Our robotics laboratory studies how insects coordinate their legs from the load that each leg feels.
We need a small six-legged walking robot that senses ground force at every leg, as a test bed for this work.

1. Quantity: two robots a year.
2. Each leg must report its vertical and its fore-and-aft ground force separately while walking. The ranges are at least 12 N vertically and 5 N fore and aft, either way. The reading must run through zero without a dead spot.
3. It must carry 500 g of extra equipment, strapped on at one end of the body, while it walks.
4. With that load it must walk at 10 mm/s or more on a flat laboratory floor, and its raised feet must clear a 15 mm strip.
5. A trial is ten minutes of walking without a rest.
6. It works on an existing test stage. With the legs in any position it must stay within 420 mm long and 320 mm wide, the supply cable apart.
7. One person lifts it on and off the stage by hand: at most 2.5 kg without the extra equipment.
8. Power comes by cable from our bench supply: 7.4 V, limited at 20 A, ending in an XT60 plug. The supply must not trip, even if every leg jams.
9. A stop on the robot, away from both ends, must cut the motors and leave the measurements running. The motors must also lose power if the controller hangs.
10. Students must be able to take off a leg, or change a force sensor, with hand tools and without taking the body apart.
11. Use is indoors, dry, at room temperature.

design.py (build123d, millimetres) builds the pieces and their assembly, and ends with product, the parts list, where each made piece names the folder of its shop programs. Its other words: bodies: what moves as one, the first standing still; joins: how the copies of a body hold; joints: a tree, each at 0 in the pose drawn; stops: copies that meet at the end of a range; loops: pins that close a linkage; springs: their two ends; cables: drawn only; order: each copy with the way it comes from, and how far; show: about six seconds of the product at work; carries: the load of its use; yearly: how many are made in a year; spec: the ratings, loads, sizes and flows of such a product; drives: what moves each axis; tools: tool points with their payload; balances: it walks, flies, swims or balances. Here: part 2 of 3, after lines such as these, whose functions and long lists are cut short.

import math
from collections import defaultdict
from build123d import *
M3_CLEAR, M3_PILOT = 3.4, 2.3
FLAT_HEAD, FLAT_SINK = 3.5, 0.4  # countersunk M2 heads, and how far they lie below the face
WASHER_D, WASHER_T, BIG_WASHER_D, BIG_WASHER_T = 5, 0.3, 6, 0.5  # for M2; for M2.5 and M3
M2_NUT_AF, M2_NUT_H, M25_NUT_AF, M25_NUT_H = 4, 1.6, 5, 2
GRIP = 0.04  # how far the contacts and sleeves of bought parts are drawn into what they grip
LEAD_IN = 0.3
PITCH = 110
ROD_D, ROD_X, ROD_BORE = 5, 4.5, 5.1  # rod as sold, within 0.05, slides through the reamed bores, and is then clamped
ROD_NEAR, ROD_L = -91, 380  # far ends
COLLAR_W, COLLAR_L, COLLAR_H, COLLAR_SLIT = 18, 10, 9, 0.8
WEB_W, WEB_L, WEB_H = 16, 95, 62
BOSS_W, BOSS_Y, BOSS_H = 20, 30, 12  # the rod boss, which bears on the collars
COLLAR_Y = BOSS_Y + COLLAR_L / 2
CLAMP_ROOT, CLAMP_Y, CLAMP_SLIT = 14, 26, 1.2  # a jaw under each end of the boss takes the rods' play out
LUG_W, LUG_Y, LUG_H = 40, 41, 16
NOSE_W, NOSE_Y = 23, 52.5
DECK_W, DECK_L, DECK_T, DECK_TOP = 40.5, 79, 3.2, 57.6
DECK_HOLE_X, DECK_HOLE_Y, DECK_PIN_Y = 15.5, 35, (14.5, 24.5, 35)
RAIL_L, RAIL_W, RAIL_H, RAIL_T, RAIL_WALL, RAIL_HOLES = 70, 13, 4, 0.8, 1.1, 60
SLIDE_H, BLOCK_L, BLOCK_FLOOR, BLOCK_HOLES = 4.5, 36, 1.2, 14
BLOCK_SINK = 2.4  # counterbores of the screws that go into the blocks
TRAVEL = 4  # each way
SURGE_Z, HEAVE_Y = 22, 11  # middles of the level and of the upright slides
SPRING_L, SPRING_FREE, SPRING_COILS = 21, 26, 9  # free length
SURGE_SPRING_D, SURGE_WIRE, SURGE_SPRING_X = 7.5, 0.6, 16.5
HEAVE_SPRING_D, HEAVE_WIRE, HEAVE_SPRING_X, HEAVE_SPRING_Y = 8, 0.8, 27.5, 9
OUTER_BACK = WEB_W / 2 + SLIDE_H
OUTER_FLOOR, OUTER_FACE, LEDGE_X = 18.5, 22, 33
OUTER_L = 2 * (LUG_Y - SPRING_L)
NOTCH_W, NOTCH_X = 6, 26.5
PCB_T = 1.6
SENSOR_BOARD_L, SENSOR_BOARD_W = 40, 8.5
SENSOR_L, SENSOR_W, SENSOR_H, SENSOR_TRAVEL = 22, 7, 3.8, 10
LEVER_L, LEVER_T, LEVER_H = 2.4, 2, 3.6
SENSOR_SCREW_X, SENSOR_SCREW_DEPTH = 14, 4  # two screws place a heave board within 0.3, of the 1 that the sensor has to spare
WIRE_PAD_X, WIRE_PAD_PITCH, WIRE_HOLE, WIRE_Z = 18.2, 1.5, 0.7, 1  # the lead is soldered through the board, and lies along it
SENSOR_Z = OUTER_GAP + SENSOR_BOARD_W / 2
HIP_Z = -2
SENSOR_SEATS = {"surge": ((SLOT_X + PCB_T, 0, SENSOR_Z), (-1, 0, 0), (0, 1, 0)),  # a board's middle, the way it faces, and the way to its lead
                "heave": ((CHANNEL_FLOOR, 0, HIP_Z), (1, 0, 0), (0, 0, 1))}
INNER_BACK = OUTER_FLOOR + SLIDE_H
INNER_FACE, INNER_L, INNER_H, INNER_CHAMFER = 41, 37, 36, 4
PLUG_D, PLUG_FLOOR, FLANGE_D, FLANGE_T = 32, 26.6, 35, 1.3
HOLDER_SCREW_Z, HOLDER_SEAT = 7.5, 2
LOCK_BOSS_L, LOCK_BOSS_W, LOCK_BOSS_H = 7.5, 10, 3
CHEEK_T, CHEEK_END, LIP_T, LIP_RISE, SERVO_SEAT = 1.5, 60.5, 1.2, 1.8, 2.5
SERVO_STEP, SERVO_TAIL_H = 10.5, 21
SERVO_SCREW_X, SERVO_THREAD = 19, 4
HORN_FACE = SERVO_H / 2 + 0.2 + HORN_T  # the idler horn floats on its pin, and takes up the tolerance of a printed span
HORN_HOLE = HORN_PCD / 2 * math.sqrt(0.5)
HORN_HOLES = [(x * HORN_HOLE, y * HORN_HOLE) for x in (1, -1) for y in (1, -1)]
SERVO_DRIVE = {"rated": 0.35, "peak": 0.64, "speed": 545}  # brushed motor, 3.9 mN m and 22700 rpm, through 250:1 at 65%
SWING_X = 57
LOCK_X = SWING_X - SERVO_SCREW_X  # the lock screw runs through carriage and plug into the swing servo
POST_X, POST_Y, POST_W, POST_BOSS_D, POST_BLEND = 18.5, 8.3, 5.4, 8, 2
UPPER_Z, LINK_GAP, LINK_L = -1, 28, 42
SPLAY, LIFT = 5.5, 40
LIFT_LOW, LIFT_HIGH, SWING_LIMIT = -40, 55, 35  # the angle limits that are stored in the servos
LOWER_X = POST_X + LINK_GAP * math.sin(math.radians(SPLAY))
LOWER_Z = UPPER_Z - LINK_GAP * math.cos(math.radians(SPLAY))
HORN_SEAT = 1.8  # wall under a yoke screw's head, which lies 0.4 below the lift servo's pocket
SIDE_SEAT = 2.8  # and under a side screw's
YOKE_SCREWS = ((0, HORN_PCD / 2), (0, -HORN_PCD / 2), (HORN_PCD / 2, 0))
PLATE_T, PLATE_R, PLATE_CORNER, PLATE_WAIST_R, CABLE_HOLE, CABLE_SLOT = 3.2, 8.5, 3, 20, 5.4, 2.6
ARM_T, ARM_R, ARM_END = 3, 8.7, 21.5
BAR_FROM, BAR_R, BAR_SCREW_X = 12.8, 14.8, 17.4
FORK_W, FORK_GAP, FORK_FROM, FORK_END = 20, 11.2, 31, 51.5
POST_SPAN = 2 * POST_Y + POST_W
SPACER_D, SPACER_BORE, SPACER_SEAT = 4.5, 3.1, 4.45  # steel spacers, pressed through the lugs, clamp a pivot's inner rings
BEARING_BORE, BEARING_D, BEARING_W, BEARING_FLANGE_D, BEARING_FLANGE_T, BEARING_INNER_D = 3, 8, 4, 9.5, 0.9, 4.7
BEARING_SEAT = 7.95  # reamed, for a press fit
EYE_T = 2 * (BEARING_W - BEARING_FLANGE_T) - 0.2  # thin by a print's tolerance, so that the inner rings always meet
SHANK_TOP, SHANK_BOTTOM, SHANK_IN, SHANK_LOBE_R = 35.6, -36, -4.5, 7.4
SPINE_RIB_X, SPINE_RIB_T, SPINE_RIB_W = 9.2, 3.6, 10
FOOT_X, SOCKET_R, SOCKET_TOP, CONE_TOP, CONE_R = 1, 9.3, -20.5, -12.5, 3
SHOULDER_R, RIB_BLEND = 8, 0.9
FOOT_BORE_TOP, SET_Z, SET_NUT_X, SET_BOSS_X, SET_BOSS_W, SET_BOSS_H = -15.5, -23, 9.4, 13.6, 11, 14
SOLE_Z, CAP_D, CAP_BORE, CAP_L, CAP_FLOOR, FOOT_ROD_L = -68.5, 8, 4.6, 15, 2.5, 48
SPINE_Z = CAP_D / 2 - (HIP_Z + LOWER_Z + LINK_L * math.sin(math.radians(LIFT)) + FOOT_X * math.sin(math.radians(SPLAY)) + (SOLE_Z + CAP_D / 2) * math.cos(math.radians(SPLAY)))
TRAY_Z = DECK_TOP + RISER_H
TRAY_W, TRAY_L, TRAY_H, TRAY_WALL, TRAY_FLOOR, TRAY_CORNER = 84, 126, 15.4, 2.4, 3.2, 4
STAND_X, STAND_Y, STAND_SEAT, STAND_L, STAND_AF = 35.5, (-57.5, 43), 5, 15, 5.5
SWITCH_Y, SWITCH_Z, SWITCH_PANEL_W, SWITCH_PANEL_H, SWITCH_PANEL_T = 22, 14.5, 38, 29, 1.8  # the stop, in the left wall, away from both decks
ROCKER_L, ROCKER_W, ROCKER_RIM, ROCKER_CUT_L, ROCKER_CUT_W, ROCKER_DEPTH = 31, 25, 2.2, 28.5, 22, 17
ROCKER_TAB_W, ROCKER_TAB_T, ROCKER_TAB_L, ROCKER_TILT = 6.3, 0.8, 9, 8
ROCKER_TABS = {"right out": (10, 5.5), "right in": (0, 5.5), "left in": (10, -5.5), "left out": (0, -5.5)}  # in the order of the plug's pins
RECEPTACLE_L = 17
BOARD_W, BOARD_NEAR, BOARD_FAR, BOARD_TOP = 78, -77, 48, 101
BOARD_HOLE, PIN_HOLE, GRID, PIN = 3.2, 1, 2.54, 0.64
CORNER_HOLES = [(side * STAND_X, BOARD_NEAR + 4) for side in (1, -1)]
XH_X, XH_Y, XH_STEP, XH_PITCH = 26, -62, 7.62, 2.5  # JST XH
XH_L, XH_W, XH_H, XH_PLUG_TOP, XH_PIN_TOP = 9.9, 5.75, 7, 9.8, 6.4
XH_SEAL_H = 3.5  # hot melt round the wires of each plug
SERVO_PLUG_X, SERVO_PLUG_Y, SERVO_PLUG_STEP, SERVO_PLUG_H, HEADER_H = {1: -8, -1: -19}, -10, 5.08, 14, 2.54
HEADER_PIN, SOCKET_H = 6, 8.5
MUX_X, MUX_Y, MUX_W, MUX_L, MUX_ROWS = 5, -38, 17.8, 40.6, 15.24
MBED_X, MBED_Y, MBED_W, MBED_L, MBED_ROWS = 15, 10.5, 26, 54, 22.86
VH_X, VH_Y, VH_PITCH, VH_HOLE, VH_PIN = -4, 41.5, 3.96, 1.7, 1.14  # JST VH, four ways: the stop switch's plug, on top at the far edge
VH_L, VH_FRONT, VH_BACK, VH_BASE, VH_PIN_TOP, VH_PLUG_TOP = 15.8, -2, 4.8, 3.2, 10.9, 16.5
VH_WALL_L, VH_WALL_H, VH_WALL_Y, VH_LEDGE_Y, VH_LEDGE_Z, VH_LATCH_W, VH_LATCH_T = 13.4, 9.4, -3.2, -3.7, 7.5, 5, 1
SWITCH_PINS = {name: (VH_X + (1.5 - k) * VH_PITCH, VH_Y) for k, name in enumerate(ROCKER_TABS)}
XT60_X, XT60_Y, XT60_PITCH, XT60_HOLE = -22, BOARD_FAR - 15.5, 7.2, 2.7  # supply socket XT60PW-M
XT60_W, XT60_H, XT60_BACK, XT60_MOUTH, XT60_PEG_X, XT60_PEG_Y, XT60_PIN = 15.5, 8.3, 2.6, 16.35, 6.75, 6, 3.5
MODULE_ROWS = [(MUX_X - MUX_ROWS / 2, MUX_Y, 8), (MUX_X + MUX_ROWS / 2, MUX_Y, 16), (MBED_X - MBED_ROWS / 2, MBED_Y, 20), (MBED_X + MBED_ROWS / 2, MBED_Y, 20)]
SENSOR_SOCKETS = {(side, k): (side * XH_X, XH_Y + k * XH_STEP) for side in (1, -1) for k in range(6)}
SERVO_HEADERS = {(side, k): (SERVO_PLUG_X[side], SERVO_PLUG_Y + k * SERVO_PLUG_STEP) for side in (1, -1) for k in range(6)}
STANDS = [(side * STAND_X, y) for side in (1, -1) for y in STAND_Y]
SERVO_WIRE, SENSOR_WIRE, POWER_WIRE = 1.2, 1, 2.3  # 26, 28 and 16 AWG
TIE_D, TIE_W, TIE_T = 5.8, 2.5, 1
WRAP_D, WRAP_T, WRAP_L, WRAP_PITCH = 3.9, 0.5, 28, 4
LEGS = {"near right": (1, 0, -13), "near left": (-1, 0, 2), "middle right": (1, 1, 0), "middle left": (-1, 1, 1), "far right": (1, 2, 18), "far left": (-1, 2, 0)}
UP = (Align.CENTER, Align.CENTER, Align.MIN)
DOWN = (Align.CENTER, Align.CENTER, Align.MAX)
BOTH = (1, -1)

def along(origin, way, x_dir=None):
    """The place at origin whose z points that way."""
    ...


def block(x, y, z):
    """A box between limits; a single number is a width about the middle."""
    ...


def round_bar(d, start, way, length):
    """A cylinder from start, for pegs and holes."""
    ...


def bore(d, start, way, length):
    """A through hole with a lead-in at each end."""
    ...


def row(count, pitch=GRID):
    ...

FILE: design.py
def make_shank():
    with BuildPart() as shank:
        with BuildSketch(Plane.XZ):  # web with a lobe round each pivot
            with Locations(((SHANK_IN + SPINE_RIB_X) / 2, (SHANK_TOP + SOCKET_TOP) / 2)):
                Rectangle(SPINE_RIB_X - SHANK_IN, SHANK_TOP - SOCKET_TOP)
            with Locations((0, 0), (0, LINK_GAP)):
                Circle(SHANK_LOBE_R)
        extrude(amount=EYE_T / 2, both=True)
        with BuildSketch(Plane.XY.offset(SHANK_BOTTOM)):
            with Locations((SPINE_RIB_X, 0)):
                RectangleRounded(SPINE_RIB_T, SPINE_RIB_W, 1)
        extrude(amount=SHANK_TOP - SHANK_BOTTOM)
        fillet(shank.edges().filter_by(Axis.Z).filter_by_position(Axis.X, SPINE_RIB_X - SPINE_RIB_T / 2 - 0.01, SPINE_RIB_X - SPINE_RIB_T / 2 + 0.01)
               .filter_by_position(Axis.Y, -EYE_T / 2 - 0.01, EYE_T / 2 + 0.01), RIB_BLEND)
        with BuildPart() as socket:  # socket of the foot rod, with a round shoulder
            with Locations((FOOT_X, 0, SOCKET_TOP)):
                Cylinder(SOCKET_R, SOCKET_TOP - SHANK_BOTTOM, align=DOWN)
                Cone(SOCKET_R, CONE_R, CONE_TOP - SOCKET_TOP, align=UP)
            fillet(socket.edges().filter_by(GeomType.CIRCLE).sort_by(Axis.Z)[1], SHOULDER_R)
        with BuildPart() as boss:
            add(block((FOOT_X, SET_BOSS_X), SET_BOSS_W, (SET_Z - SET_BOSS_H / 2, SET_Z + SET_BOSS_H / 2)))
            fillet(boss.edges().filter_by(Axis.X), 2)
            chamfer(boss.faces().sort_by(Axis.X)[-1].edges(), 0.6)
        add([bore(BEARING_SEAT, (0, -EYE_T / 2, z), (0, 1, 0), EYE_T) for z in (0, LINK_GAP)], mode=Mode.SUBTRACT)
        with Locations(along((FOOT_X, 0, SHANK_BOTTOM), (0, 0, -1))):
            CounterSinkHole(ROD_BORE / 2, ROD_BORE / 2 + 0.5, FOOT_BORE_TOP - SHANK_BOTTOM, 90)
        add(round_bar(M3_CLEAR, (FOOT_X, 0, SET_Z), (1, 0, 0), SET_BOSS_X), mode=Mode.SUBTRACT)
        add(block((SET_NUT_X - 0.2, SET_NUT_X + 2.4), 2 * SOCKET_R, (SET_Z - 2.85, SET_Z + 2.85)), mode=Mode.SUBTRACT)  # slot of the M3 nut
    return shank.part


def make_foot_cap():
    with BuildPart() as cap:
        with Locations((0, 0, CAP_D / 2)):
            Sphere(CAP_D / 2)
            Cylinder(CAP_D / 2, CAP_L - CAP_D / 2, align=UP)
        fillet(cap.edges().sort_by(Axis.Z)[-1], 0.6)
        with Locations((0, 0, CAP_L)):
            Hole(CAP_BORE / 2, CAP_L - CAP_FLOOR)
    return cap.part


def make_spacer(span):
    """One of the two that reach from a fork's outside to the bearings between them."""
    with BuildPart() as spacer:
        Cylinder(SPACER_D / 2, span / 2 - BEARING_W, align=UP)
        chamfer(spacer.edges().filter_by(GeomType.CIRCLE), 0.1)
        Hole(SPACER_BORE / 2)
    return spacer.part


def make_bearing_outer():
    with BuildPart() as ring:
        Cylinder(BEARING_D / 2, BEARING_W, align=UP)
        add(round_bar(BEARING_FLANGE_D, (0, 0, BEARING_W), (0, 0, -1), BEARING_FLANGE_T))
        with Locations((0, 0, BEARING_W)):
            CounterBoreHole(BEARING_INNER_D / 2 + 0.03, BEARING_D / 2 - 0.5, 0.2)  # the shield lies a little low
    return ring.part


def make_bearing_inner():
    with BuildPart() as ring:
        Cylinder(BEARING_INNER_D / 2, BEARING_W, align=UP)
        Hole(BEARING_BORE / 2)
    return ring.part


# ---------------------------------------------------------------- electrics

def make_main_board():
    with BuildPart() as board:
        with BuildSketch():
            with Locations((0, (BOARD_NEAR + BOARD_FAR) / 2)):
                Rectangle(BOARD_W, BOARD_FAR - BOARD_NEAR)
            with Locations(*STANDS, *CORNER_HOLES):
                Circle(BOARD_HOLE / 2, mode=Mode.SUBTRACT)
            pins = [(x + u, y) for x, y in SENSOR_SOCKETS.values() for u in row(3, XH_PITCH)]
            pins += [(x + u, y) for x, y in SERVO_HEADERS.values() for u in row(3)]
            pins += [(x, y + u) for x, y, count in MODULE_ROWS for u in row(count)]
            with Locations(*pins):
                Circle(PIN_HOLE / 2, mode=Mode.SUBTRACT)
            with Locations(*[(XT60_X + x, XT60_Y) for x in row(2, XT60_PITCH)]):
                Circle(XT60_HOLE / 2, mode=Mode.SUBTRACT)
            with Locations(*[(XT60_X + side * XT60_PEG_X, XT60_Y + XT60_PEG_Y) for side in BOTH]):
                SlotOverall(1.7, 0.6, rotation=90, mode=Mode.SUBTRACT)
            with Locations(*SWITCH_PINS.values()):
                Circle(VH_HOLE / 2, mode=Mode.SUBTRACT)
        extrude(amount=PCB_T)
    return board.part


def pins(places, low, high, wide=PIN):
    return [block((x - wide / 2, x + wide / 2), (y - PIN / 2, y + PIN / 2), (low, high)) for x, y in places]


def make_pin_socket(count):
    places = [(0, y) for y in row(count)]
    with BuildPart() as socket:
        Box(GRID, count * GRID, SOCKET_H, align=UP)
        add([block((side * (GRID / 2 - 0.2), side * GRID / 2), (y - 0.2, y + 0.2), (0, SOCKET_H)) for side in BOTH for y in row(count - 1)], mode=Mode.SUBTRACT)
        add(pins(places, -3, 0))
        add(pins(places, SOCKET_H - 5, SOCKET_H, PIN - GRIP), mode=Mode.SUBTRACT)
    return socket.part


def make_module(wide, long, rows, counts):
    with BuildPart() as module:
        Box(wide, long, PCB_T, align=UP)
        add(pins([(side * rows / 2, y) for side, count in zip((-1, 1), counts) for y in row(count)], -4.5, PCB_T + 0.8))
    return module.part


def make_chip(wide, long, high, legs=0):
    with BuildPart() as chip:
        Box(wide, long, high, align=UP)
        chamfer(chip.edges().group_by(Axis.Z)[-1], 0.3)
        if legs:  # along each long side
            add([block((x - 0.15, x + 0.15), long + 2, (0, high / 2)) for x in row(legs, 0.65)])
    return chip.part


def make_usb_socket():
    with BuildPart() as socket:
        Box(7.7, 9, 4, align=UP)
        add(block(6.9, (-1, 4.5), (0.5, 3.5)), mode=Mode.SUBTRACT)
    return socket.part


def make_xh_socket():
    with BuildPart() as socket:
        Box(XH_L, XH_W, XH_H, align=UP)
        add(block(XH_L - 1.7, XH_W - 1.6, (2, XH_H)), mode=Mode.SUBTRACT)
        add([block((x - 0.6, x + 0.6), (-XH_W / 2, 0), (3, XH_H)) for x in (-XH_PITCH, XH_PITCH)], mode=Mode.SUBTRACT)  # keyways
        add([block((x - 0.6, x + 0.6), (-XH_W / 2, -PIN), (0, 0.8)) for x in row(3, XH_PITCH)], mode=Mode.SUBTRACT)  # notches in the foot
        add(pins([(x, 0) for x in row(3, XH_PITCH)], 0, XH_H), mode=Mode.SUBTRACT)
    return socket.part


def make_xh_plug():
    with BuildPart() as plug:
        add(block(XH_L - 1.7 + GRIP, XH_W - 1.6, (2, XH_PLUG_TOP)))
        add(block(XH_L - 0.4, XH_W - 1, (XH_PLUG_TOP - 1, XH_PLUG_TOP)))
        add([block((x - 0.5, x + 0.5), (0.2 - XH_W / 2, 0), (3.2, XH_PLUG_TOP)) for x in (-XH_PITCH, XH_PITCH)])
        add(pins([(x, 0) for x in row(3, XH_PITCH)], 2, XH_PLUG_TOP), mode=Mode.SUBTRACT)
        add([round_bar(1.6, (x, 0, XH_PIN_TOP - 1), (0, 0, 1), XH_PLUG_TOP) for x in row(3, XH_PITCH)], mode=Mode.SUBTRACT)  # each wire's contact grips its pin
    return plug.part


def make_plug_seal():
    with BuildPart() as seal:
        Box(XH_L - 0.6, XH_W - 1.2, XH_SEAL_H, align=UP)
        fillet(seal.edges().filter_by(Axis.Z) + seal.edges().group_by(Axis.Z)[-1], 1.3)
        with GridLocations(XH_PITCH, 0, 3, 1):
            Hole(SENSOR_WIRE / 2 + 0.1)
    return seal.part


def make_servo_header():
    with BuildPart() as header:
        Box(3 * GRID, GRID, HEADER_H, align=UP)
        add(pins([(x, 0) for x in row(3)], 0, HEADER_H), mode=Mode.SUBTRACT)
    return header.part


def make_pin(top, wide=PIN):
    with BuildPart() as pin:
        add(block(wide, wide, (-3, top)))
    return pin.part


def make_servo_plug():
    with BuildPart() as plug:
        Box(3 * GRID + 0.2, 2.7, SERVO_PLUG_H, align=UP)
        add(pins([(x, 0) for x in row(3)], 0, HEADER_PIN, PIN - GRIP), mode=Mode.SUBTRACT)
        add([round_bar(1.7, (x, 0, HEADER_PIN - 1), (0, 0, 1), SERVO_PLUG_H) for x in row(3)], mode=Mode.SUBTRACT)  # each wire's contact grips its pin
    return plug.part


def make_supply_socket():
    """XT60PW-M: a keyed shroud that opens toward +y."""
    with BuildPart() as socket:
        add(block(XT60_W, (XT60_BACK, XT60_MOUTH), (0, XT60_H)))
        chamfer(socket.edges().filter_by(Axis.Y).group_by(Axis.X)[0], 2)
        with BuildPart(mode=Mode.SUBTRACT) as mouth:
            add(block(XT60_W - 1.6, (XT60_MOUTH - 8, XT60_MOUTH), (0.8, XT60_H - 0.8)))
            chamfer(mouth.edges().filter_by(Axis.Y).group_by(Axis.X)[0], 1.6)
        add([round_bar(XT60_PIN, (x, 0, XT60_H / 2), (0, 1, 0), XT60_MOUTH) for x in row(2, XT60_PITCH)], mode=Mode.SUBTRACT)
        add(pins([(side * XT60_PEG_X, XT60_PEG_Y) for side in BOTH], -2.5, XT60_H / 2, 0.5))
    return socket.part


def make_supply_pin():
    with BuildPart() as pin:
        add(round_bar(XT60_PIN, (0, -1.8, XT60_H / 2), (0, 1, 0), XT60_MOUTH))
        add(round_bar(XT60_HOLE - 0.2, (0, 0, XT60_H / 2), (0, 0, -1), XT60_H / 2 + 3))
    return pin.part


def make_vh_socket():
    """A base, and a wall that keys the plug and carries the ledge for its latch."""
    with BuildPart() as socket:
        add(block(VH_L, (VH_FRONT, VH_BACK), (0, VH_BASE)))
        with BuildSketch(Plane.YZ):
            Polygon((VH_FRONT, 0), (VH_FRONT, VH_WALL_H), (VH_WALL_Y + LEAD_IN, VH_WALL_H), (VH_LEDGE_Y, VH_LEDGE_Z + LEAD_IN), (VH_LEDGE_Y, VH_LEDGE_Z),
                    (VH_WALL_Y, VH_LEDGE_Z), (VH_WALL_Y, 0), align=None)
        extrude(amount=VH_WALL_L / 2, both=True)
        with GridLocations(VH_PITCH, 0, len(SWITCH_PINS), 1):
            Box(VH_PIN, VH_PIN, VH_BASE, align=UP, mode=Mode.SUBTRACT)
    return socket.part


def make_vh_plug():
    face, inside, hook = VH_FRONT + 0.1, VH_LEDGE_Y - 0.1, VH_LEDGE_Z - 0.1
    with BuildPart() as plug:
        add(block(VH_L, (face, VH_BACK), (VH_BASE, VH_PLUG_TOP)))
        with BuildSketch(Plane.YZ):  # latch
            Polygon((face, VH_PLUG_TOP), (inside - VH_LATCH_T, VH_PLUG_TOP), (inside - VH_LATCH_T, hook - 2), (inside, hook - 2), (VH_WALL_Y - 0.1, hook - LEAD_IN), (VH_WALL_Y - 0.1, hook),
                    (inside, hook), (inside, VH_PLUG_TOP - VH_LATCH_T), (face, VH_PLUG_TOP - VH_LATCH_T), align=None)
        extrude(amount=VH_LATCH_W / 2, both=True)
        with GridLocations(VH_PITCH, 0, len(SWITCH_PINS), 1):  # each wire's contact grips its pin
            Box(VH_PIN - GRIP, VH_PIN, VH_PIN_TOP, align=UP, mode=Mode.SUBTRACT)
            add(round_bar(POWER_WIRE + 0.4, (0, 0, VH_PIN_TOP - 1), (0, 0, 1), VH_PLUG_TOP), mode=Mode.SUBTRACT)
    return plug.part


def make_switch():
    with BuildPart() as switch:
        Box(ROCKER_L, ROCKER_W, ROCKER_RIM, align=UP)
        fillet(switch.edges().filter_by(Axis.Z), 1)
        chamfer(switch.faces().sort_by(Axis.Z)[-1].edges(), 0.5)
        Box(ROCKER_CUT_L - 0.3, ROCKER_CUT_W - 0.3, ROCKER_DEPTH, align=DOWN)
        with BuildSketch(Plane.XZ):  # snap wedges, whose slopes take panels of 0.8 to 3
            end = ROCKER_CUT_L / 2 - 0.2
            Polygon((end, -0.8), (end + 0.75, -3.4), (end, -11), align=None)
            mirror(about=Plane.YZ)
        extrude(amount=4.8, both=True)
        add(block(ROCKER_CUT_L - 2.3, ROCKER_CUT_W - 1.7, (-5.6, ROCKER_RIM)), mode=Mode.SUBTRACT)
        add(round_bar(1.3, (0, 0.4 - ROCKER_CUT_W / 2, ROCKER_RIM / 2), (0, 1, 0), ROCKER_CUT_W - 0.8), mode=Mode.SUBTRACT)
        with Locations(*[(x, y, -ROCKER_DEPTH) for x, y in ROCKER_TABS.values()]):
            Box(ROCKER_TAB_T, ROCKER_TAB_W, ROCKER_TAB_L, align=DOWN)
    return switch.part


def make_switch_rocker():
    r, slope = ROCKER_CUT_L / 2 - 1.3, math.tan(math.radians(ROCKER_TILT))
    top = ROCKER_RIM / 2 + 0.3  # height of the V's bottom above the pivot
    with BuildPart() as level:
        with BuildSketch(Plane.XZ):
            Circle(r)
            Polygon((0, top), (r, top + r * slope), (r, -2), (-r, -2), (-r, top + r * slope), align=None, mode=Mode.INTERSECT)
        extrude(amount=ROCKER_CUT_W / 2 - 1, both=True)
        with Locations(Location((0, 0, 0), (90, 0, 0))):
            Cylinder(0.6, ROCKER_CUT_W - 0.9)
        with BuildSketch(Plane(Location((0.55 * r, 0, top + 0.55 * r * slope), (0, -ROCKER_TILT, 0)))):
            Rectangle(r * 0.4, 0.6)  # I: on
        extrude(amount=-0.2, mode=Mode.SUBTRACT)
        with BuildSketch(Plane(Location((-0.55 * r, 0, top + 0.55 * r * slope), (0, ROCKER_TILT, 0)))):
            Circle(r * 0.2)  # O: off
            Circle(r * 0.2 - 0.5, mode=Mode.SUBTRACT)
        extrude(amount=-0.2, mode=Mode.SUBTRACT)
    with BuildPart() as rocker:
        with Locations(Location((0, 0, ROCKER_RIM / 2), (0, -ROCKER_TILT, 0))):
            add(level.part)
    return rocker.part


def make_receptacle():
    with BuildPart() as receptacle:
        add(block(3.6, ROCKER_TAB_W + 2, (-ROCKER_TAB_L, 0)))
        add(round_bar(POWER_WIRE + 1, (0, 0, 0.5 - ROCKER_TAB_L), (0, 0, -1), RECEPTACLE_L - ROCKER_TAB_L + 0.5))
        add(block(ROCKER_TAB_T - GRIP, ROCKER_TAB_W, (0.5 - ROCKER_TAB_L, 0)), mode=Mode.SUBTRACT)
        add(round_bar(POWER_WIRE, (0, 0, -RECEPTACLE_L), (0, 0, 1), 4), mode=Mode.SUBTRACT)  # crimp barrel
    return receptacle.part


def make_cable_tie():
    with BuildPart() as tie:
        Cylinder(TIE_D / 2 + TIE_T, TIE_W)
        with Locations((TIE_D / 2 + 2, 0, 0)):
            Box(4, 4.6, 4.4)
        Hole(TIE_D / 2)
    return tie.part


def make_spiral_wrap():
    with BuildPart() as wrap:
        with BuildLine():
            path = Helix(WRAP_PITCH, WRAP_L, (WRAP_D + WRAP_T) / 2)
        with BuildSketch(Plane.XZ):
            with Locations(((WRAP_D + WRAP_T) / 2, 0)):
                Rectangle(WRAP_T, 0.7 * WRAP_PITCH)
        sweep(path=path, is_frenet=True)
    return wrap.part


# ---------------------------------------------------------------- fasteners

def cross(wide, top, deep):
    return [block(wide, wide / 5, (top - deep, top)), block(wide / 5, wide, (top - deep, top))]


def make_pan_screw(d, length, head_d, head_h):
    with BuildPart() as screw:
        Cylinder(head_d / 2, head_h, align=UP)
        fillet(screw.edges().sort_by(Axis.Z)[-1], 0.55 * head_h)
        Cylinder(d / 2, length, align=DOWN)
        add(cross(0.55 * head_d, head_h, 0.6 * head_h), mode=Mode.SUBTRACT)
    return screw.part


def make_flat_screw(length):
    """Countersunk M2, its length counted from the head's top."""
    with BuildPart() as screw:
        Cone(1, FLAT_HEAD / 2, FLAT_HEAD / 2 - 1, align=DOWN)
        Cylinder(1, length, align=DOWN)
        add(cross(2, 0, 0.6), mode=Mode.SUBTRACT)
    return screw.part


def make_nut(d, flats, high):
    with BuildPart() as nut:
        with BuildSketch():
            RegularPolygon(flats / 2, 6, major_radius=False)
            Circle(d / 2, mode=Mode.SUBTRACT)
        extrude(amount=high)
    return nut.part


def make_locking_nut():
    with BuildPart() as nut:
        add(make_nut(3, 5.5, 2.4))
        Cylinder(2.6, 4, align=UP)
        chamfer(nut.edges().sort_by(Axis.Z)[-1], 0.4)
        Hole(1.5)
    return nut.part


def make_washer(hole, d, thick):
    with BuildPart() as washer:
        Cylinder(d / 2, thick, align=UP)
        Hole(hole / 2)
    return washer.part


M2_PAN, M25_PAN, M3_PAN, M2_TAPPING, M3_TAPPING = (4, 1.6), (5, 2.1), (5.6, 2.4), (3.8, 1.65), (5.5, 2.4)

# ---------------------------------------------------------------- where each copy goes

places, bodies = defaultdict(list), defaultdict(list)
joins, joints, loops, stops, springs, drives, cables = [], [], [], [], [], [], []


def put(piece, body, place):
    """Enters one more copy of a piece, and gives its name."""
    places[piece].append(place)
    bodies[body].append(name := f"{piece}-{len(places[piece])}")
    return name


def step(copies, way=None, travel=30):
    copies = [copies] if isinstance(copies, str) else list(copies)
    return {"put": copies, "from": list(way), "travel": travel} if way else {"put": copies}


def group(name, steps, way=None, travel=30):
    return [{"group": name, "steps": steps}, step("@" + name, way, travel)]


class Frame:
    """Coordinates on one side of the robot: a left leg is the right one mirrored."""

    def __init__(self, place, side=1):
        self.place, self.side = place, side

    def __mul__(self, place):
        return Frame(self.place * place, self.side)

    def flip(self, v):
        return Vector(self.side * v.X, v.Y, v.Z)

    def point(self, *at):
        return self.flip((self.place * Pos(*at)).position)

    def way(self, *way):
        return self.point(*way) - self.point(0, 0, 0)

    def axis(self, *way):
        return self.way(*way) * self.side

    def at(self, origin=(0, 0, 0), way=(0, 0, 1), x_dir=None):
        """The place of a piece whose z points that way; a piece that is even about its own XZ plane serves both sides."""
        x_dir = x_dir or ((1, 0, 0) if not way[0] else (0, 1, 0))
        return along(self.point(*origin), self.way(*way), self.way(*x_dir))


def on_segment(number, side=1):
    return Frame(Pos(0, number * PITCH, SPINE_Z), side)


def fit_slides(frame, seats, x_dir, fixed, moving):
    """Two ball slides and the screws of their rails: the steps."""
    steps = []
    for seat in seats:
        place = frame.at(seat, (1, 0, 0), x_dir)
        rail = put("Slide rail", fixed, place)
        carriage = put("Slide block", moving, place if x_dir[1] else Pos(0, 0, HIP_Z) * place)
        screws = [put("Rail screw", fixed, place * Pos(end * RAIL_HOLES / 2, 0, RAIL_T)) for end in BOTH]
        steps += [step([rail, carriage], frame.way(1, 0, 0)), step(screws, frame.way(1, 0, 0))]
    return steps


def build_sensor(place, fixed, moving):
    """A sensor board with its slide sensor and its lead: the steps, the board, and the sleeve on its lever."""
    top, way = place * Pos(0, 0, PCB_T), Plane(place).z_dir
    board, seal = put("Sensor board", fixed, place), put("Lead seal", fixed, top * Pos(WIRE_PAD_X, 0, 0))
    body, lever = put("Sensor body", fixed, top), put("Sensor lever", moving, top)
    sleeve = put("Lever sleeve", moving, top * Pos(0, 0, SENSOR_H + LEVER_H))
    joins.extend([[body, board, "solder"], [seal, board, "glue"], [sleeve, lever, "press"]])
    return [step(board), step([body, lever], way), {"put": [seal], "in_place": "poured"}, step(sleeve, way, 5)], board, sleeve


def fit_surge_sensor(leg):
    """It goes into the finished robot, over the ledge and down its slot, and comes out that way after one screw."""
    side, number, _ = LEGS[leg]
    base, slide, name = on_segment(number, side), f"{leg} slide", f"{leg} surge sensor"
    out, place = base.way(1, 0, 0), base.at(*SENSOR_SEATS["surge"])
    steps, board, sleeve = build_sensor(place, slide, "frame")
    nut, screw = put("Solder nut", slide, place), put("Surge sensor screw", slide, base.at((NOTCH_X, 0, SENSOR_Z), (1, 0, 0)))
    joins.append([nut, board, "solder"])
    joins.append([sleeve, f"Segment-{number + 1}", "clamp"])  # the fork is 0.4 narrower than the sleeve, and it is the rubber that gives, not the jaws
    return [{"group": name, "steps": steps + [step(nut, out, 5)]}, {"put": ["@" + name], "path": [[0, 0, SENSOR_BOARD_W], list(out * 40)]}, step(screw, out, 15)]

def fit_hip(leg):
    """The two sprung slides between a segment and a leg."""
    side, number, _ = LEGS[leg]
    base, slide, hip, segment = on_segment(number, side), f"{leg} slide", f"{leg} hip", f"Segment-{number + 1}"
    out, inner_frame = base.way(1, 0, 0), base * Pos(0, 0, HIP_Z)
    steps = fit_slides(base, [(WEB_W / 2, 0, level * SURGE_Z) for level in BOTH], (0, 1, 0), "frame", slide)
    outer = put("Outer carriage" if side > 0 else "Outer carriage left", slide, base.at())
    seat = base.at(*SENSOR_SEATS["heave"])
    sensor, _, heave_sleeve = build_sensor(seat, slide, hip)
    screws = [put("Sensor screw", slide, seat * Pos(end * SENSOR_SCREW_X, 0, PCB_T)) for end in BOTH]
    steps += group(slide, [step(outer), *group(f"{leg} heave sensor", sensor, out), step(screws, out)], out, 40)
    steps.append(step([put("Block screw", slide, base.at((OUTER_FLOOR - BLOCK_SINK, end * BLOCK_HOLES / 2, level * SURGE_Z), (1, 0, 0))) for end in BOTH for level in BOTH], out))
    steps += fit_slides(base, [(OUTER_FLOOR, end * HEAVE_Y, 0) for end in BOTH], (0, 0, 1), slide, hip)
    inner = put("Inner carriage", hip, inner_frame.at())
    nuts = [put("Holder nut", hip, inner_frame.at((INNER_BACK, 0, level * HOLDER_SCREW_Z), (1, 0, 0))) for level in BOTH]
    steps += group(hip, [step(inner), step(nuts, -out, 10)], out, 40)
    steps.append(step([put("Block screw", hip, inner_frame.at((PLUG_FLOOR, end * HEAVE_Y, level * BLOCK_HOLES / 2), (1, 0, 0))) for end in BOTH for level in BOTH], out))
    steps.append(step(put("Servo holder", hip, inner_frame.at()), out))  # held up against the bore's land while its screws are driven, down the empty pocket
    steps.append(step([put("Holder screw", hip, inner_frame.at((PLUG_FLOOR + HOLDER_SEAT, 0, level * HOLDER_SCREW_Z), (1, 0, 0))) for level in BOTH], out, 45))
    joins.append([heave_sleeve, inner, "press"])
    # Springs go in squeezed to 12, with the slide held at the stop that opens their gap, which takes 20 N at most
    for end in BOTH:
        x, coils = SURGE_SPRING_X, []
        for z in (SURGE_Z, -SURGE_Z):
            coils.append(put("Surge spring", slide, base.at((x, end * OUTER_L / 2, z), (0, end, 0))))
            springs.append({"copy": coils[-1], "from": [slide, base.point(x, end * OUTER_L / 2, z)], "to": ["frame", base.point(x, end * LUG_Y, z)]})
        steps.append(step(coils, out))
    for level in (-1, 1):
        x, z, coils = HEAVE_SPRING_X, level * INNER_H / 2, []
        for y in (HEAVE_SPRING_Y, -HEAVE_SPRING_Y):
            coils.append(put("Heave spring", hip, inner_frame.at((x, y, z), (0, 0, level))))
            springs.append({"copy": coils[-1], "from": [hip, inner_frame.point(x, y, z)], "to": [slide, inner_frame.point(x, y, z + level * SPRING_L)]})
        steps.append(step(coils, out))
    joints.append({"name": f"{leg} surge", "type": "slide", "on": "frame", "moves": slide, "at": base.point(OUTER_BACK, 0, SURGE_Z), "axis": [0, 1, 0], "range": [-TRAVEL, TRAVEL]})
    joints.append({"name": f"{leg} heave", "type": "slide", "on": slide, "moves": hip, "at": inner_frame.point(INNER_BACK, HEAVE_Y, 0), "axis": [0, 0, 1], "range": [-TRAVEL, TRAVEL],
                   "after": {f"{leg} lift": LIFT_HIGH - LIFT}})
    for end in BOTH:
        stops.append({"joint": f"{leg} surge", "at": end * TRAVEL, "between": [outer, segment]})
        stops.append({"joint": f"{leg} heave", "at": end * TRAVEL, "between": [inner, outer]})
    return steps


def leg_frames(leg):
    side, number, swing = LEGS[leg]
    hip = on_segment(number, side) * Pos(0, 0, HIP_Z)
    yoke = hip * Pos(SWING_X, 0, 0) * Rot(0, 0, swing)
    upper, lower = yoke * Pos(POST_X, 0, UPPER_Z) * Rot(0, -LIFT, 0), yoke * Pos(LOWER_X, 0, LOWER_Z) * Rot(0, -LIFT, 0)
    return hip, yoke, upper, lower, lower * Pos(LINK_L, 0, 0) * Rot(0, LIFT - SPLAY, 0)


def fit_pivot(frame, eye, eye_body, lugs, fork_body, span, kind="Pivot"):
    """Two flanged bearings in an eye; and the spacers, screw and locking nut that clamp them in a fork, steel on steel: the steps for each."""
    bearings, clamp, seat = [], [], span / 2
    for end in BOTH:
        place, way = frame.at(way=(0, end, 0)), frame.way(0, end, 0)
        outer, inner = put("Bearing outer", eye_body, place), put("Bearing inner", fork_body, place)
        spacer = put(f"{kind} spacer", fork_body, place * Pos(0, 0, BEARING_W))
        joins.extend([[outer, eye, "press"], [spacer, lugs, "press"]])
        bearings.append(step([outer, inner], way, 10))
        clamp.append(step(spacer, way, 15))
    if kind == "Pivot":
        clamp.append(step(put("Washer", fork_body, frame.at((0, -seat, 0), (0, -1, 0))), frame.way(0, -1, 0), 10))
        seat += BIG_WASHER_T
    screw, nut = put(f"{kind} screw", fork_body, frame.at((0, -seat, 0), (0, -1, 0))), put("Pivot nut", fork_body, frame.at((0, span / 2, 0), (0, 1, 0)))
    return bearings, clamp + [step(screw, frame.way(0, -1, 0)), step(nut, frame.way(0, 1, 0), 10)]


def fit_leg(leg):
    """A leg from its swing servo to its sole, built aside, pushed into the holder and screwed there from above and below."""
    side, _, swing = LEGS[leg]
    hip_at, yoke_at, upper_at, lower_at, shank_at = leg_frames(leg)
    hip, yoke, upper, lower, shank = (f"{leg} {link}" for link in ("hip", "yoke", "upper link", "lower link", "shank"))
    near, far, out = yoke_at.way(0, -1, 0), yoke_at.way(0, 1, 0), yoke_at.way(1, 0, 0)
    diagonal = [(end * HORN_HOLE, -end * HORN_HOLE) for end in BOTH]

    swing_servo = [put("Servo case", hip, hip_at.at((SWING_X, 0, 0))), put("Servo output", yoke, yoke_at.at(x_dir=(1, 1, 0))), put("Servo idler", yoke, yoke_at.at())]
    frame = put("Yoke", yoke, yoke_at.at())
    steps = [step(swing_servo), step(frame, (0, 0, -1), 40)]
    steps.append(step([put("Yoke screw", yoke, yoke_at.at((x, y, -HORN_FACE - HORN_SEAT), (0, 0, -1))) for x, y in YOKE_SCREWS], (0, 0, -1), 35))
    steps.append(step(put("Top plate", yoke, yoke_at.at((0, 0, HORN_FACE))), (0, 0, 1)))
    steps.append(step([put("Plate horn screw", yoke, yoke_at.at((x, y, HORN_FACE + PLATE_T - FLAT_SINK))) for x, y in diagonal]
                      + [put("Post screw", yoke, yoke_at.at((POST_X, end * POST_Y, HORN_FACE + PLATE_T - FLAT_SINK))) for end in BOTH], (0, 0, 1)))

    lift_servo = [put("Servo case", yoke, yoke_at.at((LOWER_X, 0, LOWER_Z), (0, -1, 0)))] + [put(horn, lower, lower_at.at(way=(0, -1, 0))) for horn in ("Servo output", "Servo idler")]
    steps.append(step(lift_servo, out, 40))
    steps += [step(put("Servo screw", yoke, yoke_at.at((LOWER_X - SERVO_SCREW_X, end * (SERVO_TAIL_H / 2 + SIDE_SEAT), LOWER_Z), (0, end, 0))), far * end) for end in BOTH]
    driven = put("Lower link" if side > 0 else "Lower link left", lower, lower_at.at())
    steps.append(step(driven, far, 40))
    steps.append(step(put("Idler plate", lower, lower_at.at((0, -HORN_FACE, 0), (0, -1, 0))), near))
    for end, holes in ((1, HORN_HOLES), (-1, diagonal)):
        steps.append(step([put("Horn screw", lower, lower_at.at((x, end * (HORN_FACE + ARM_T), z), (0, end, 0))) for x, z in holes], far * end))
    seat = lower_at.at((BAR_SCREW_X, -HORN_FACE - ARM_T, 0), (0, -1, 0))
    steps += [step(put("Washer", lower, seat), near), step(put("Crossbar screw", lower, seat * Pos(0, 0, BIG_WASHER_T)), near)]

    link = put("Upper link", upper, upper_at.at())
    bearings, screws = fit_pivot(upper_at, link, upper, frame, yoke, POST_SPAN, "Post pivot")
    steps += group(upper, [step(link), *bearings], upper_at.way(1, 0, 0)) + screws

    bone = put("Shank", shank, shank_at.at())
    low_bearings, low_screws = fit_pivot(shank_at, bone, shank, driven, lower, FORK_W)
    high_bearings, high_screws = fit_pivot(shank_at * Pos(0, 0, LINK_GAP), bone, shank, link, upper, FORK_W)
    rod, cap = put("Foot rod", shank, shank_at.at((FOOT_X, 0, SOLE_Z + CAP_FLOOR))), put("Foot cap", shank, shank_at.at((FOOT_X, 0, SOLE_Z)))
    joins.append([cap, rod, "press"])
    down = shank_at.way(0, 0, -1)
    nut = put("Foot nut", shank, shank_at.at((SET_NUT_X, 0, SET_Z), (1, 0, 0)))
    screw = put("Foot screw", shank, shank_at.at((FOOT_X + ROD_D / 2 + 12, 0, SET_Z), (1, 0, 0)))
    steps += group(shank, [step(bone), *low_bearings, *high_bearings, step(nut, near, 15), step(rod, down), step(screw, shank_at.way(1, 0, 0)), step(cap, down)], out, 40)
    steps += low_screws + high_screws

    # The lock screw is driven home, and draws the servo against the pocket's roof, where the foot presses it
    locks = []
    for piece, z, level in (("Lock screw", INNER_H / 2 + LOCK_BOSS_H, 1), ("Servo screw", -SERVO_TAIL_H / 2 - SERVO_SEAT, -1)):
        seat = hip_at.at((LOCK_X, 0, z), (0, 0, level))
        locks += [step(put("Servo washer", hip, seat), (0, 0, level), 12), step(put(piece, hip, seat * Pos(0, 0, WASHER_T)), (0, 0, level), 16)]

    lift_axis = yoke_at.axis(0, -1, 0)
    joints.extend([
        {"name": f"{leg} swing", "type": "hinge", "on": hip, "moves": yoke, "at": yoke_at.point(0, 0, 0), "axis": yoke_at.axis(0, 0, 1), "range": [-SWING_LIMIT - swing, SWING_LIMIT - swing]},
        {"name": f"{leg} lift", "type": "hinge", "on": yoke, "moves": lower, "at": lower_at.point(0, 0, 0), "axis": lift_axis, "range": [LIFT_LOW - LIFT, LIFT_HIGH - LIFT]},
        {"name": f"{leg} knee", "type": "hinge", "on": lower, "moves": shank, "at": shank_at.point(0, 0, 0), "axis": lift_axis},  # this and the next have no range of their own, and turn only as far as the lift
        {"name": f"{leg} follower", "type": "hinge", "on": yoke, "moves": upper, "at": upper_at.point(0, 0, 0), "axis": lift_axis}])
    loops.append({"between": [upper, shank], "at": shank_at.point(0, 0, LINK_GAP), "axis": lift_axis})
    for joint, servo in (("swing", swing_servo), ("lift", lift_servo)):
        drives.append({"joint": f"{leg} {joint}", "by": servo[:2], **SERVO_DRIVE, "brake": False})
    return group(f"{leg} leg", steps, hip_at.way(1, 0, 0), 40) + locks


def fit_spine():
    """Three segments with their hips, threaded on the rods between collars, each onto the tenons of the one before, and clamped."""
    rods = [put("Spine rod", "frame", on_segment(0).at((side * ROD_X, ROD_NEAR, 0), (0, 1, 0))) for side in BOTH]
    steps = [step(rods)]
    for number in range(3):
        base = on_segment(number)
        reach = ROD_NEAR + ROD_L - number * PITCH + NOSE_Y + 10
        segment = put("Segment", "frame", base.at())
        hips = [one for leg, (_, row_number, _) in LEGS.items() if row_number == number for one in fit_hip(leg)]
        joins.extend([segment, rod, "clamp"] for rod in rods)
        collars, nuts, clamps = [], [], []
        for end in (-1, 1):
            nuts.append({"put": [put("Clamp nut", "frame", base.at((0, end * CLAMP_Y, BOSS_H / 2 - M25_NUT_H)))], "path": [[0, 0, 4], [30, 0, 0]]})
            seat = base.at((0, end * CLAMP_Y, -BOSS_H / 2), (0, 0, -1))
            clamps += [step(put("Clamp washer", "frame", seat), (0, 0, -1)), step(put("Clamp screw", "frame", seat * Pos(0, 0, BIG_WASHER_T)), (0, 0, -1), 45)]
            place = base * Pos(0, end * COLLAR_Y, 0)
            collar, screw = put("Collar", "frame", place.at()), put("Collar screw", "frame", place.at((0, 0, -COLLAR_H / 2), (0, 0, -1)))
            nut = put("Collar nut", "frame", place.at((0, 0, COLLAR_H / 2 - M2_NUT_H), x_dir=(0, 1, 0)))
            joins.extend([collar, rod, "clamp"] for rod in rods)
            collars.append(group(f"{collar} set", [step(collar), step(nut, (0, 0, 1), 10), step(screw, (0, 0, -1), 15)], (0, 1, 0), reach))  # tightened later, through the lower beam
        steps += [*collars[0], *group(f"segment {number + 1}", [step(segment), *nuts, *hips], (0, 1, 0), reach), *collars[1], *clamps]
    return steps


def switch_panel():
    return on_segment(1) * along((-TRAY_W / 2, SWITCH_Y, TRAY_Z + SWITCH_Z), (-1, 0, 0), (0, -1, 0))


def fit_board():
    """Riser, tray and the filled main board on the middle segment."""
    base, up, down = on_segment(1), (0, 0, 1), (0, 0, -1)
    corners = [(side * DECK_HOLE_X, end * DECK_HOLE_Y) for side in BOTH for end in BOTH]
    riser, tray = put("Riser", "frame", base.at((0, 0, DECK_TOP))), put("Tray", "frame", base.at((0, 0, TRAY_Z)))
    panel = switch_panel()
    pivot = panel * Pos(0, 0, ROCKER_RIM / 2)
    switch = [put("Switch", "frame", panel.at()), put("Switch rocker", "rocker", panel.at())]
    receptacles = [put("Receptacle", "frame", panel.at((x, y, -ROCKER_DEPTH - 0.5))) for x, y in ROCKER_TABS.values()]
    joins.extend([[switch[0], tray, "snap"], *[[receptacle, switch[0], "press"] for receptacle in receptacles]])
    joints.append({"name": "stop switch", "type": "hinge", "on": "frame", "moves": "rocker", "at": pivot.point(0, 0, 0), "axis": pivot.axis(0, 1, 0), "range": [0, 2 * ROCKER_TILT], "holds_by": switch})
    steps = [step(riser, up), step(tray, up), step(switch, (-1, 0, 0)), step(receptacles, (1, 0, 0), 12),
             step([put("Tray screw", "frame", base.at((x, y, TRAY_Z + TRAY_FLOOR))) for x, y in corners], up),
             step([put("Tray nut", "frame", base.at((x, y, DECK_TOP - DECK_T), down)) for x, y in corners], down, 4)]

    top = base * Pos(0, 0, BOARD_TOP)
    board = put("Main board", "frame", top.at((0, 0, -PCB_T)))
    sensor_sockets = [put("XH socket", "frame", top.at((x, y, 0))) for x, y in SENSOR_SOCKETS.values()]
    headers = [put("Servo header", "frame", top.at((x, y, 0))) for x, y in SERVO_HEADERS.values()]
    sockets = [put(f"Socket {count}", "frame", top.at((x, y, 0))) for x, y, count in MODULE_ROWS]
    inlet = [put("Supply socket", "frame", top.at((XT60_X, XT60_Y, 0)))]
    header_pins = [put("Header pin", "frame", top.at((x + u, y, 0))) for x, y in SERVO_HEADERS.values() for u in row(3)]
    terminals = header_pins + [put("XH pin", "frame", top.at((x + u, y, 0))) for x, y in SENSOR_SOCKETS.values() for u in row(3, XH_PITCH)]
    terminals += [put("Supply pin", "frame", top.at((XT60_X + u, XT60_Y, 0))) for u in row(2, XT60_PITCH)]
    switch_socket = put("VH socket", "frame", top.at((VH_X, VH_Y, 0)))
    terminals += [put("VH pin", "frame", top.at((x, y, 0))) for x, y in SWITCH_PINS.values()]
    joins.extend([part, board, "solder"] for part in terminals + sockets)
    mux_at, mbed_at = top * Pos(MUX_X, MUX_Y, SOCKET_H), top * Pos(MBED_X, MBED_Y, SOCKET_H)
    mux = [put("Multiplexer", "frame", mux_at.at()), put("Multiplexer chip", "frame", mux_at.at((-1, 0, PCB_T)))]
    mbed = [put("Controller", "frame", mbed_at.at()), put("Controller chip", "frame", mbed_at.at((0, -11, PCB_T))),
            put("Controller button", "frame", mbed_at.at((0, 4, PCB_T))), put("Controller USB", "frame", mbed_at.at((0, MBED_L / 2 - 4, PCB_T)))]
    joins.extend([module, socket, "press"] for module, socket in zip((mux[0], mux[0], mbed[0], mbed[0]), sockets))  # modules and plugs are held by spring contacts, and pull off by hand
    steps += group("board", [step(board), step([*sensor_sockets, *headers, *inlet, switch_socket, *terminals], up), step(sockets, up), step(mux, up), step(mbed, up),
                             step([put("Board screw", "frame", top.at((x, y, 0))) for x, y in STANDS], up),
                             step([put("Board nut", "frame", top.at((x, y, -PCB_T), down)) for x, y in STANDS], down),
                             step([put("Board post", "frame", base.at((x, y, TRAY_Z + STAND_SEAT))) for x, y in STANDS], down)], up, 40)
    steps.append(step([put("Stand screw", "frame", base.at((x, y, TRAY_Z), down)) for x, y in STANDS], down, 12))

    sensor_plugs = [put("XH plug", "frame", top.at((x, y, 0))) for x, y in SENSOR_SOCKETS.values()]
    servo_plugs = [put("Servo plug", "frame", top.at((x, y, HEADER_H))) for x, y in SERVO_HEADERS.values()]
    joins.extend([plug, socket, "press"] for plug, socket in zip(sensor_plugs, sensor_sockets))
    joins.extend([servo_plugs[k // 3], pin, "press"] for k, pin in enumerate(header_pins))
    seals = [put("Plug seal", "frame", top.at((x, y, XH_PLUG_TOP))) for x, y in SENSOR_SOCKETS.values()]
    joins.extend([seal, plug, "glue"] for seal, plug in zip(seals, sensor_plugs))
    switch_plug = put("VH plug", "frame", top.at((VH_X, VH_Y, 0)))  # it hangs over the tray's far wall while the board goes on or comes off
    joins.append([switch_plug, switch_socket, "snap"])
    return steps + [step(switch_plug, up, 10), step(sensor_plugs + servo_plugs, up, 15), {"put": seals, "in_place": "poured"}]


# ---------------------------------------------------------------- harness
# Rails: 7.4 V from a bench supply that limits at 20 A, by a 14 AWG tether to the XT60 socket J1 (30 A). All servos stalled draw 15.6 A.
#   The tether is tied to the board's far left post, and hangs slack from above, clear of the decks and the stop
#   Servo rails, left and right: 7.4 V, 1.5 A each in walking, 7.8 A stalled. Both pass the transistor Q1, which conducts only while the controller
#   holds its pin 11 high. Each then has a 10 A fuse (F2, F3) and, through the plug J2 (10 A), one 16 A pole of the rocker switch, which is the stop.
#   Logic rail: 7.4 V ahead of both switches, 0.2 A behind the 0.5 A fuse F1, to the controller's own regulator.
#   Sensor rail: 3.3 V, 4 mA from the regulator U1, to the multiplexer and the twelve slide sensors.
# Each servo has its driver and potentiometer inside, and no brake; it draws 0.7 A at its steady rating and 1.3 A stalled.
#   Its white, red and black lead (data, 7.4 V, ground) goes to one of J21 to J32 (3 A), each behind a resettable fuse against shorts, F21 to F32.
#   The six of a side share a half-duplex TTL bus: the right on the controller's pins 9 and 10, the left on 13 and 14.
# A stall is cut three ways. The controller reads each servo's angle, current and temperature every 20 ms, and turns off its torque after a second above 1 A or 10 degrees off its goal.
#   If a servo doesn't answer, or the controller's watchdog resets it, Q1 drops both rails. And a servo that overheats turns itself off.
# Each slide sensor's lead (3.3 V, wiper, ground) is soldered to its board, pad 1 to pin 1, and has its only plug on top, at one of J3 to J14;
#   from there it goes through the multiplexer to pin 20.

SERVO_COLOURS = ("black", "red", "white")
SENSOR_COLOURS = {1: [("white", "grey", "purple"), ("white", "grey", "black"), ("red", "brown", "black"), ("orange", "red", "brown"), ("yellow", "green", "blue"), ("grey", "white", "grey")],
                  -1: [("orange", "red", "brown"), ("yellow", "green", "blue"), ("white", "grey", "black"), ("yellow", "green", "blue"), ("white", "grey", "purple"), ("purple", "blue", "green")]}
TIE_AT, TIE_WAY = Vector(-8.5, 26.5, 104.5), Vector(-0.2, 0.55, 0.8).normalized()
WRAPS = [(Vector(55, 183, 73), Vector(-20, -15, 26).normalized()), (Vector(31, 166, 103), Vector(-20, -13, 15).normalized())]


def held(centre, way, runs, lay):
    """Way points of a lead that lies flat on others in a tie or wrap: each with its direction and its lie."""
    lie = way.cross(Vector(0, 0, 1)).normalized()
    return [(centre + way.cross(lie) * lay + way * run, way, lie) for run in runs]


def in_tie(k):
    return held(TIE_AT, TIE_WAY, (-4, 4), (k - 1.5) * SERVO_WIRE)


def in_wrap(number, lay):
    return held(*WRAPS[number], (-2, WRAP_L / 2, WRAP_L + 2), lay * SERVO_WIRE / 2)


def mirrored(points):
    return [(-x, y, z) for x, y, z in points]


MIDDLE_SWING = [(65, 107, 25), (78, 98, 25), (92, 92, 30), (94, 91, 42), (83, 97, 51), (62, 113, 51), (42, 121, 57), (31, 121, 66), (33, 121, 84), (45, 121, 97), (47, 119, 113)]
MIDDLE_LIFT = [(81, 81, -16), (82, 78, 7), (84, 78, 38), (79, 88, 56), (64, 103, 60), (42, 116, 60), (31, 117, 68), (34, 117, 85), (46, 116, 97), (48, 115, 114)]
FAR_SWING = [(61, 220, 26), (66, 218, 36), (59, 205, 52), (44, 186, 76)]
FAR_LIFT = [(94, 199, -9), (95, 196, 12), (89, 194, 40), (75, 191, 57)]
SERVO_WAYS = {  # from above the horn to above the plug
    ("near right", "swing"): [(53, -6, 25), (45, -17, 27), (35, -27, 32), (27, -27, 47), (22, -13, 63), (6, 4, 73), (-5, 17, 89), *in_tie(0), (-16, 41, 124), (-21, 62, 141), (-15, 88, 146), (-8, 99, 135)],
    ("near right", "lift"): [(70, -33, -19), (63, -36, 2), (58, -34, 23), (45, -28, 46), (24, -10, 66), (5, 12, 84), *in_tie(1), (-8, 43, 118), (-11, 72, 134), (-11, 94, 141), (-8, 104, 133)],
    ("near left", "swing"): [(-51, -3, 26), (-47, -5, 37), (-41, -3, 54), (-27, 9, 80), *in_tie(2), (-5, 44, 116), (-3, 70, 124), (-7, 88, 131), (-17, 98, 130)],
    ("near left", "lift"): [(-70, -29, -20), (-52, -27, -6), (-41, -26, 11), (-38, -15, 28), (-37, -6, 45), (-26, 4, 61), (-15, 17, 87), *in_tie(3), (-24, 40, 121), (-36, 60, 141), (-32, 82, 146), (-21, 101, 140)],
    ("middle right", "swing"): MIDDLE_SWING + [(31, 115, 129), (9, 111, 136), (-6, 110, 130)],
    ("middle right", "lift"): MIDDLE_LIFT + [(31, 114, 132), (9, 115, 139), (-6, 115, 131)],
    ("middle left", "swing"): mirrored(MIDDLE_SWING[:4] + [(83, 94, 51), (62, 104, 51), (42, 109, 56), (32, 109, 66), (33, 109, 84), (45, 109, 97), (47, 109, 113), (38, 109, 128), (23, 110, 132)]),
    ("middle left", "lift"): mirrored(MIDDLE_LIFT[:4] + [(64, 98, 59), (42, 103, 59), (32, 103, 68), (34, 103, 85), (46, 103, 97), (49, 104, 114), (40, 108, 133), (23, 115, 137)]),
    ("far right", "swing"): FAR_SWING + [(38, 178, 92)] + in_wrap(1, 1) + [(1, 141, 128), (-5, 125, 132)],
    ("far right", "lift"): FAR_LIFT + in_wrap(0, -1) + in_wrap(1, -1) + [(1, 143, 125), (-5, 130, 129)],
    ("far left", "swing"): mirrored(FAR_SWING) + [(-36, 170, 100), (-28, 148, 122), (-20, 126, 131)],
    ("far left", "lift"): [(-84, 192, -20)] + mirrored(FAR_LIFT[1:]) + [(-54, 183, 76), (-38, 167, 103), (-27, 149, 119), (-20, 131, 128)]}
ON_YOKE = {"lift": {"near right": 3, "near left": 1, "middle right": 3, "middle left": 3, "far right": 3, "far left": 3},
           "swing": {"middle right": 5, "middle left": 5}}  # how many way points of a free loop swing with the leg
SENSOR_WAYS = [  # on the right side, from behind the hip, up through the tray and over the board's edge
    [(16, 32, 40), (21, 45, 40), (27, 57, 47), (27, 66, 62), (30, 70, 80), (44, 78, 94), (54, 82, 112), (48, 74, 132), (37, 61, 142), (28, 50, 136)],
    [(38, 8, 29), (37, 20, 26), (36, 32, 27), (39, 48, 34), (41, 61, 46), (35, 69, 61), (33, 73, 80), (44, 78, 91), (49, 76, 110), (44, 68, 128), (32, 58, 131)],
    [(16, 139, 41), (24, 141, 48), (25, 130, 62), (23, 124, 74), (18, 104, 78), (22, 80, 85), (40, 70, 94), (53, 71, 108), (52, 72, 126), (42, 67, 134), (30, 64, 128)],
    [(38, 118, 29), (40, 128, 34), (36, 131, 50), (33, 129, 66), (27, 124, 79), (16, 100, 82), (20, 70, 90), (36, 59, 94), (48, 58, 104), (49, 60, 119), (39, 66, 128), (29, 70, 125)],
    [(19, 250, 43), (29, 245, 47), (42, 226, 47), (58, 207, 46), (50, 195, 46), (28, 184, 48), (25, 160, 54), (24, 143, 63), (22, 137, 76), (14, 112, 80), (24, 92, 87), (43, 86, 95), (50, 83, 114), (42, 80, 130), (30, 79, 127)],
    [(40, 219, 30), (52, 214, 35), (58, 205, 38), (48, 194, 41), (30, 178, 44), (32, 154, 54), (32, 141, 64), (28, 136, 78), (20, 116, 86), (28, 100, 89), (43, 93, 96), (48, 90, 114), (41, 88, 129), (30, 86, 126)]]
LEFT_SENSOR_WAYS = [mirrored(way) for way in (  # on the left they pass under the stop switch to the near window
    *SENSOR_WAYS[:2],
    SENSOR_WAYS[2][:2] + [(26, 128, 53), (25, 108, 53), (24, 92, 60), (24, 82, 76), (29, 75, 88)] + SENSOR_WAYS[2][6:],
    SENSOR_WAYS[3][:2] + [(38, 122, 47), (32, 104, 49), (30, 86, 57), (28, 74, 74), (27, 63, 87)] + SENSOR_WAYS[3][7:],
    SENSOR_WAYS[4][:7] + [(24, 135, 60), (24, 112, 60), (24, 98, 68), (29, 89, 85)] + SENSOR_WAYS[4][11:],
    SENSOR_WAYS[5][:6] + [(30, 130, 57), (28, 110, 56), (29, 97, 66), (32, 95, 85)] + SENSOR_WAYS[5][10:])]


def ribbon(start, way_points, plug, plug_depth, plug_pitch, colours, d, first_lie=None, first_pitch=None, carried=("frame", 0)):
    """Three wires side by side: from start (body, point pairs) by the way points, down through a plug to its pins."""
    lift, down, across = Vector(0, 0, SPINE_Z), Vector(0, 0, -1), Vector(1, 0, 0)
    path = [[body, point, None, first_lie] for body, point in start]
    for k, given in enumerate(way_points):
        point, way, lie = given if isinstance(given[0], Vector) else (Vector(given), None, None)
        path.append([carried[0] if k < carried[1] else "frame", point + lift, way, lie])
    path += [["frame", plug + Vector(0, 0, z), down, across] for z in (4, -2, -plug_depth)]
    legs = [(b[1] - a[1]).normalized() for a, b in zip(path, path[1:])]
    lie = across
    for k in reversed(range(len(path))):  # the ribbon keeps its lie from the plug back, but where it is held
        stop = path[k]
        stop[2] = stop[2] or (legs[0] if k < 2 else (legs[k - 1] + legs[k]).normalized())
        lie = (lie - stop[2] * lie.dot(stop[2])).normalized()
        stop[3] = lie = stop[3] * math.copysign(1, stop[3].dot(lie)) if stop[3] else lie
    if first_lie and path[0][3].dot(first_lie) < 0:  # a half twist along the free run brings each wire to the pad of its pin's number
        for k, stop in enumerate(reversed(path[:-3]), 1):
            stop[3] = stop[3].rotate(Axis((0, 0, 0), stop[2]), -180 * min(1, k / (len(way_points) + 1)))
    gaps = [first_pitch or d] * 2 + [d] * (len(path) - 5) + [(d + plug_pitch) / 2, plug_pitch, plug_pitch]
    for k, colour in zip((-1, 0, 1), colours):
        cables.append({"d": d, "finish": f"{colour} plastic", "through": [[body, point + lie * (k * gap), way] for (body, point, way, lie), gap in zip(path, gaps)]})
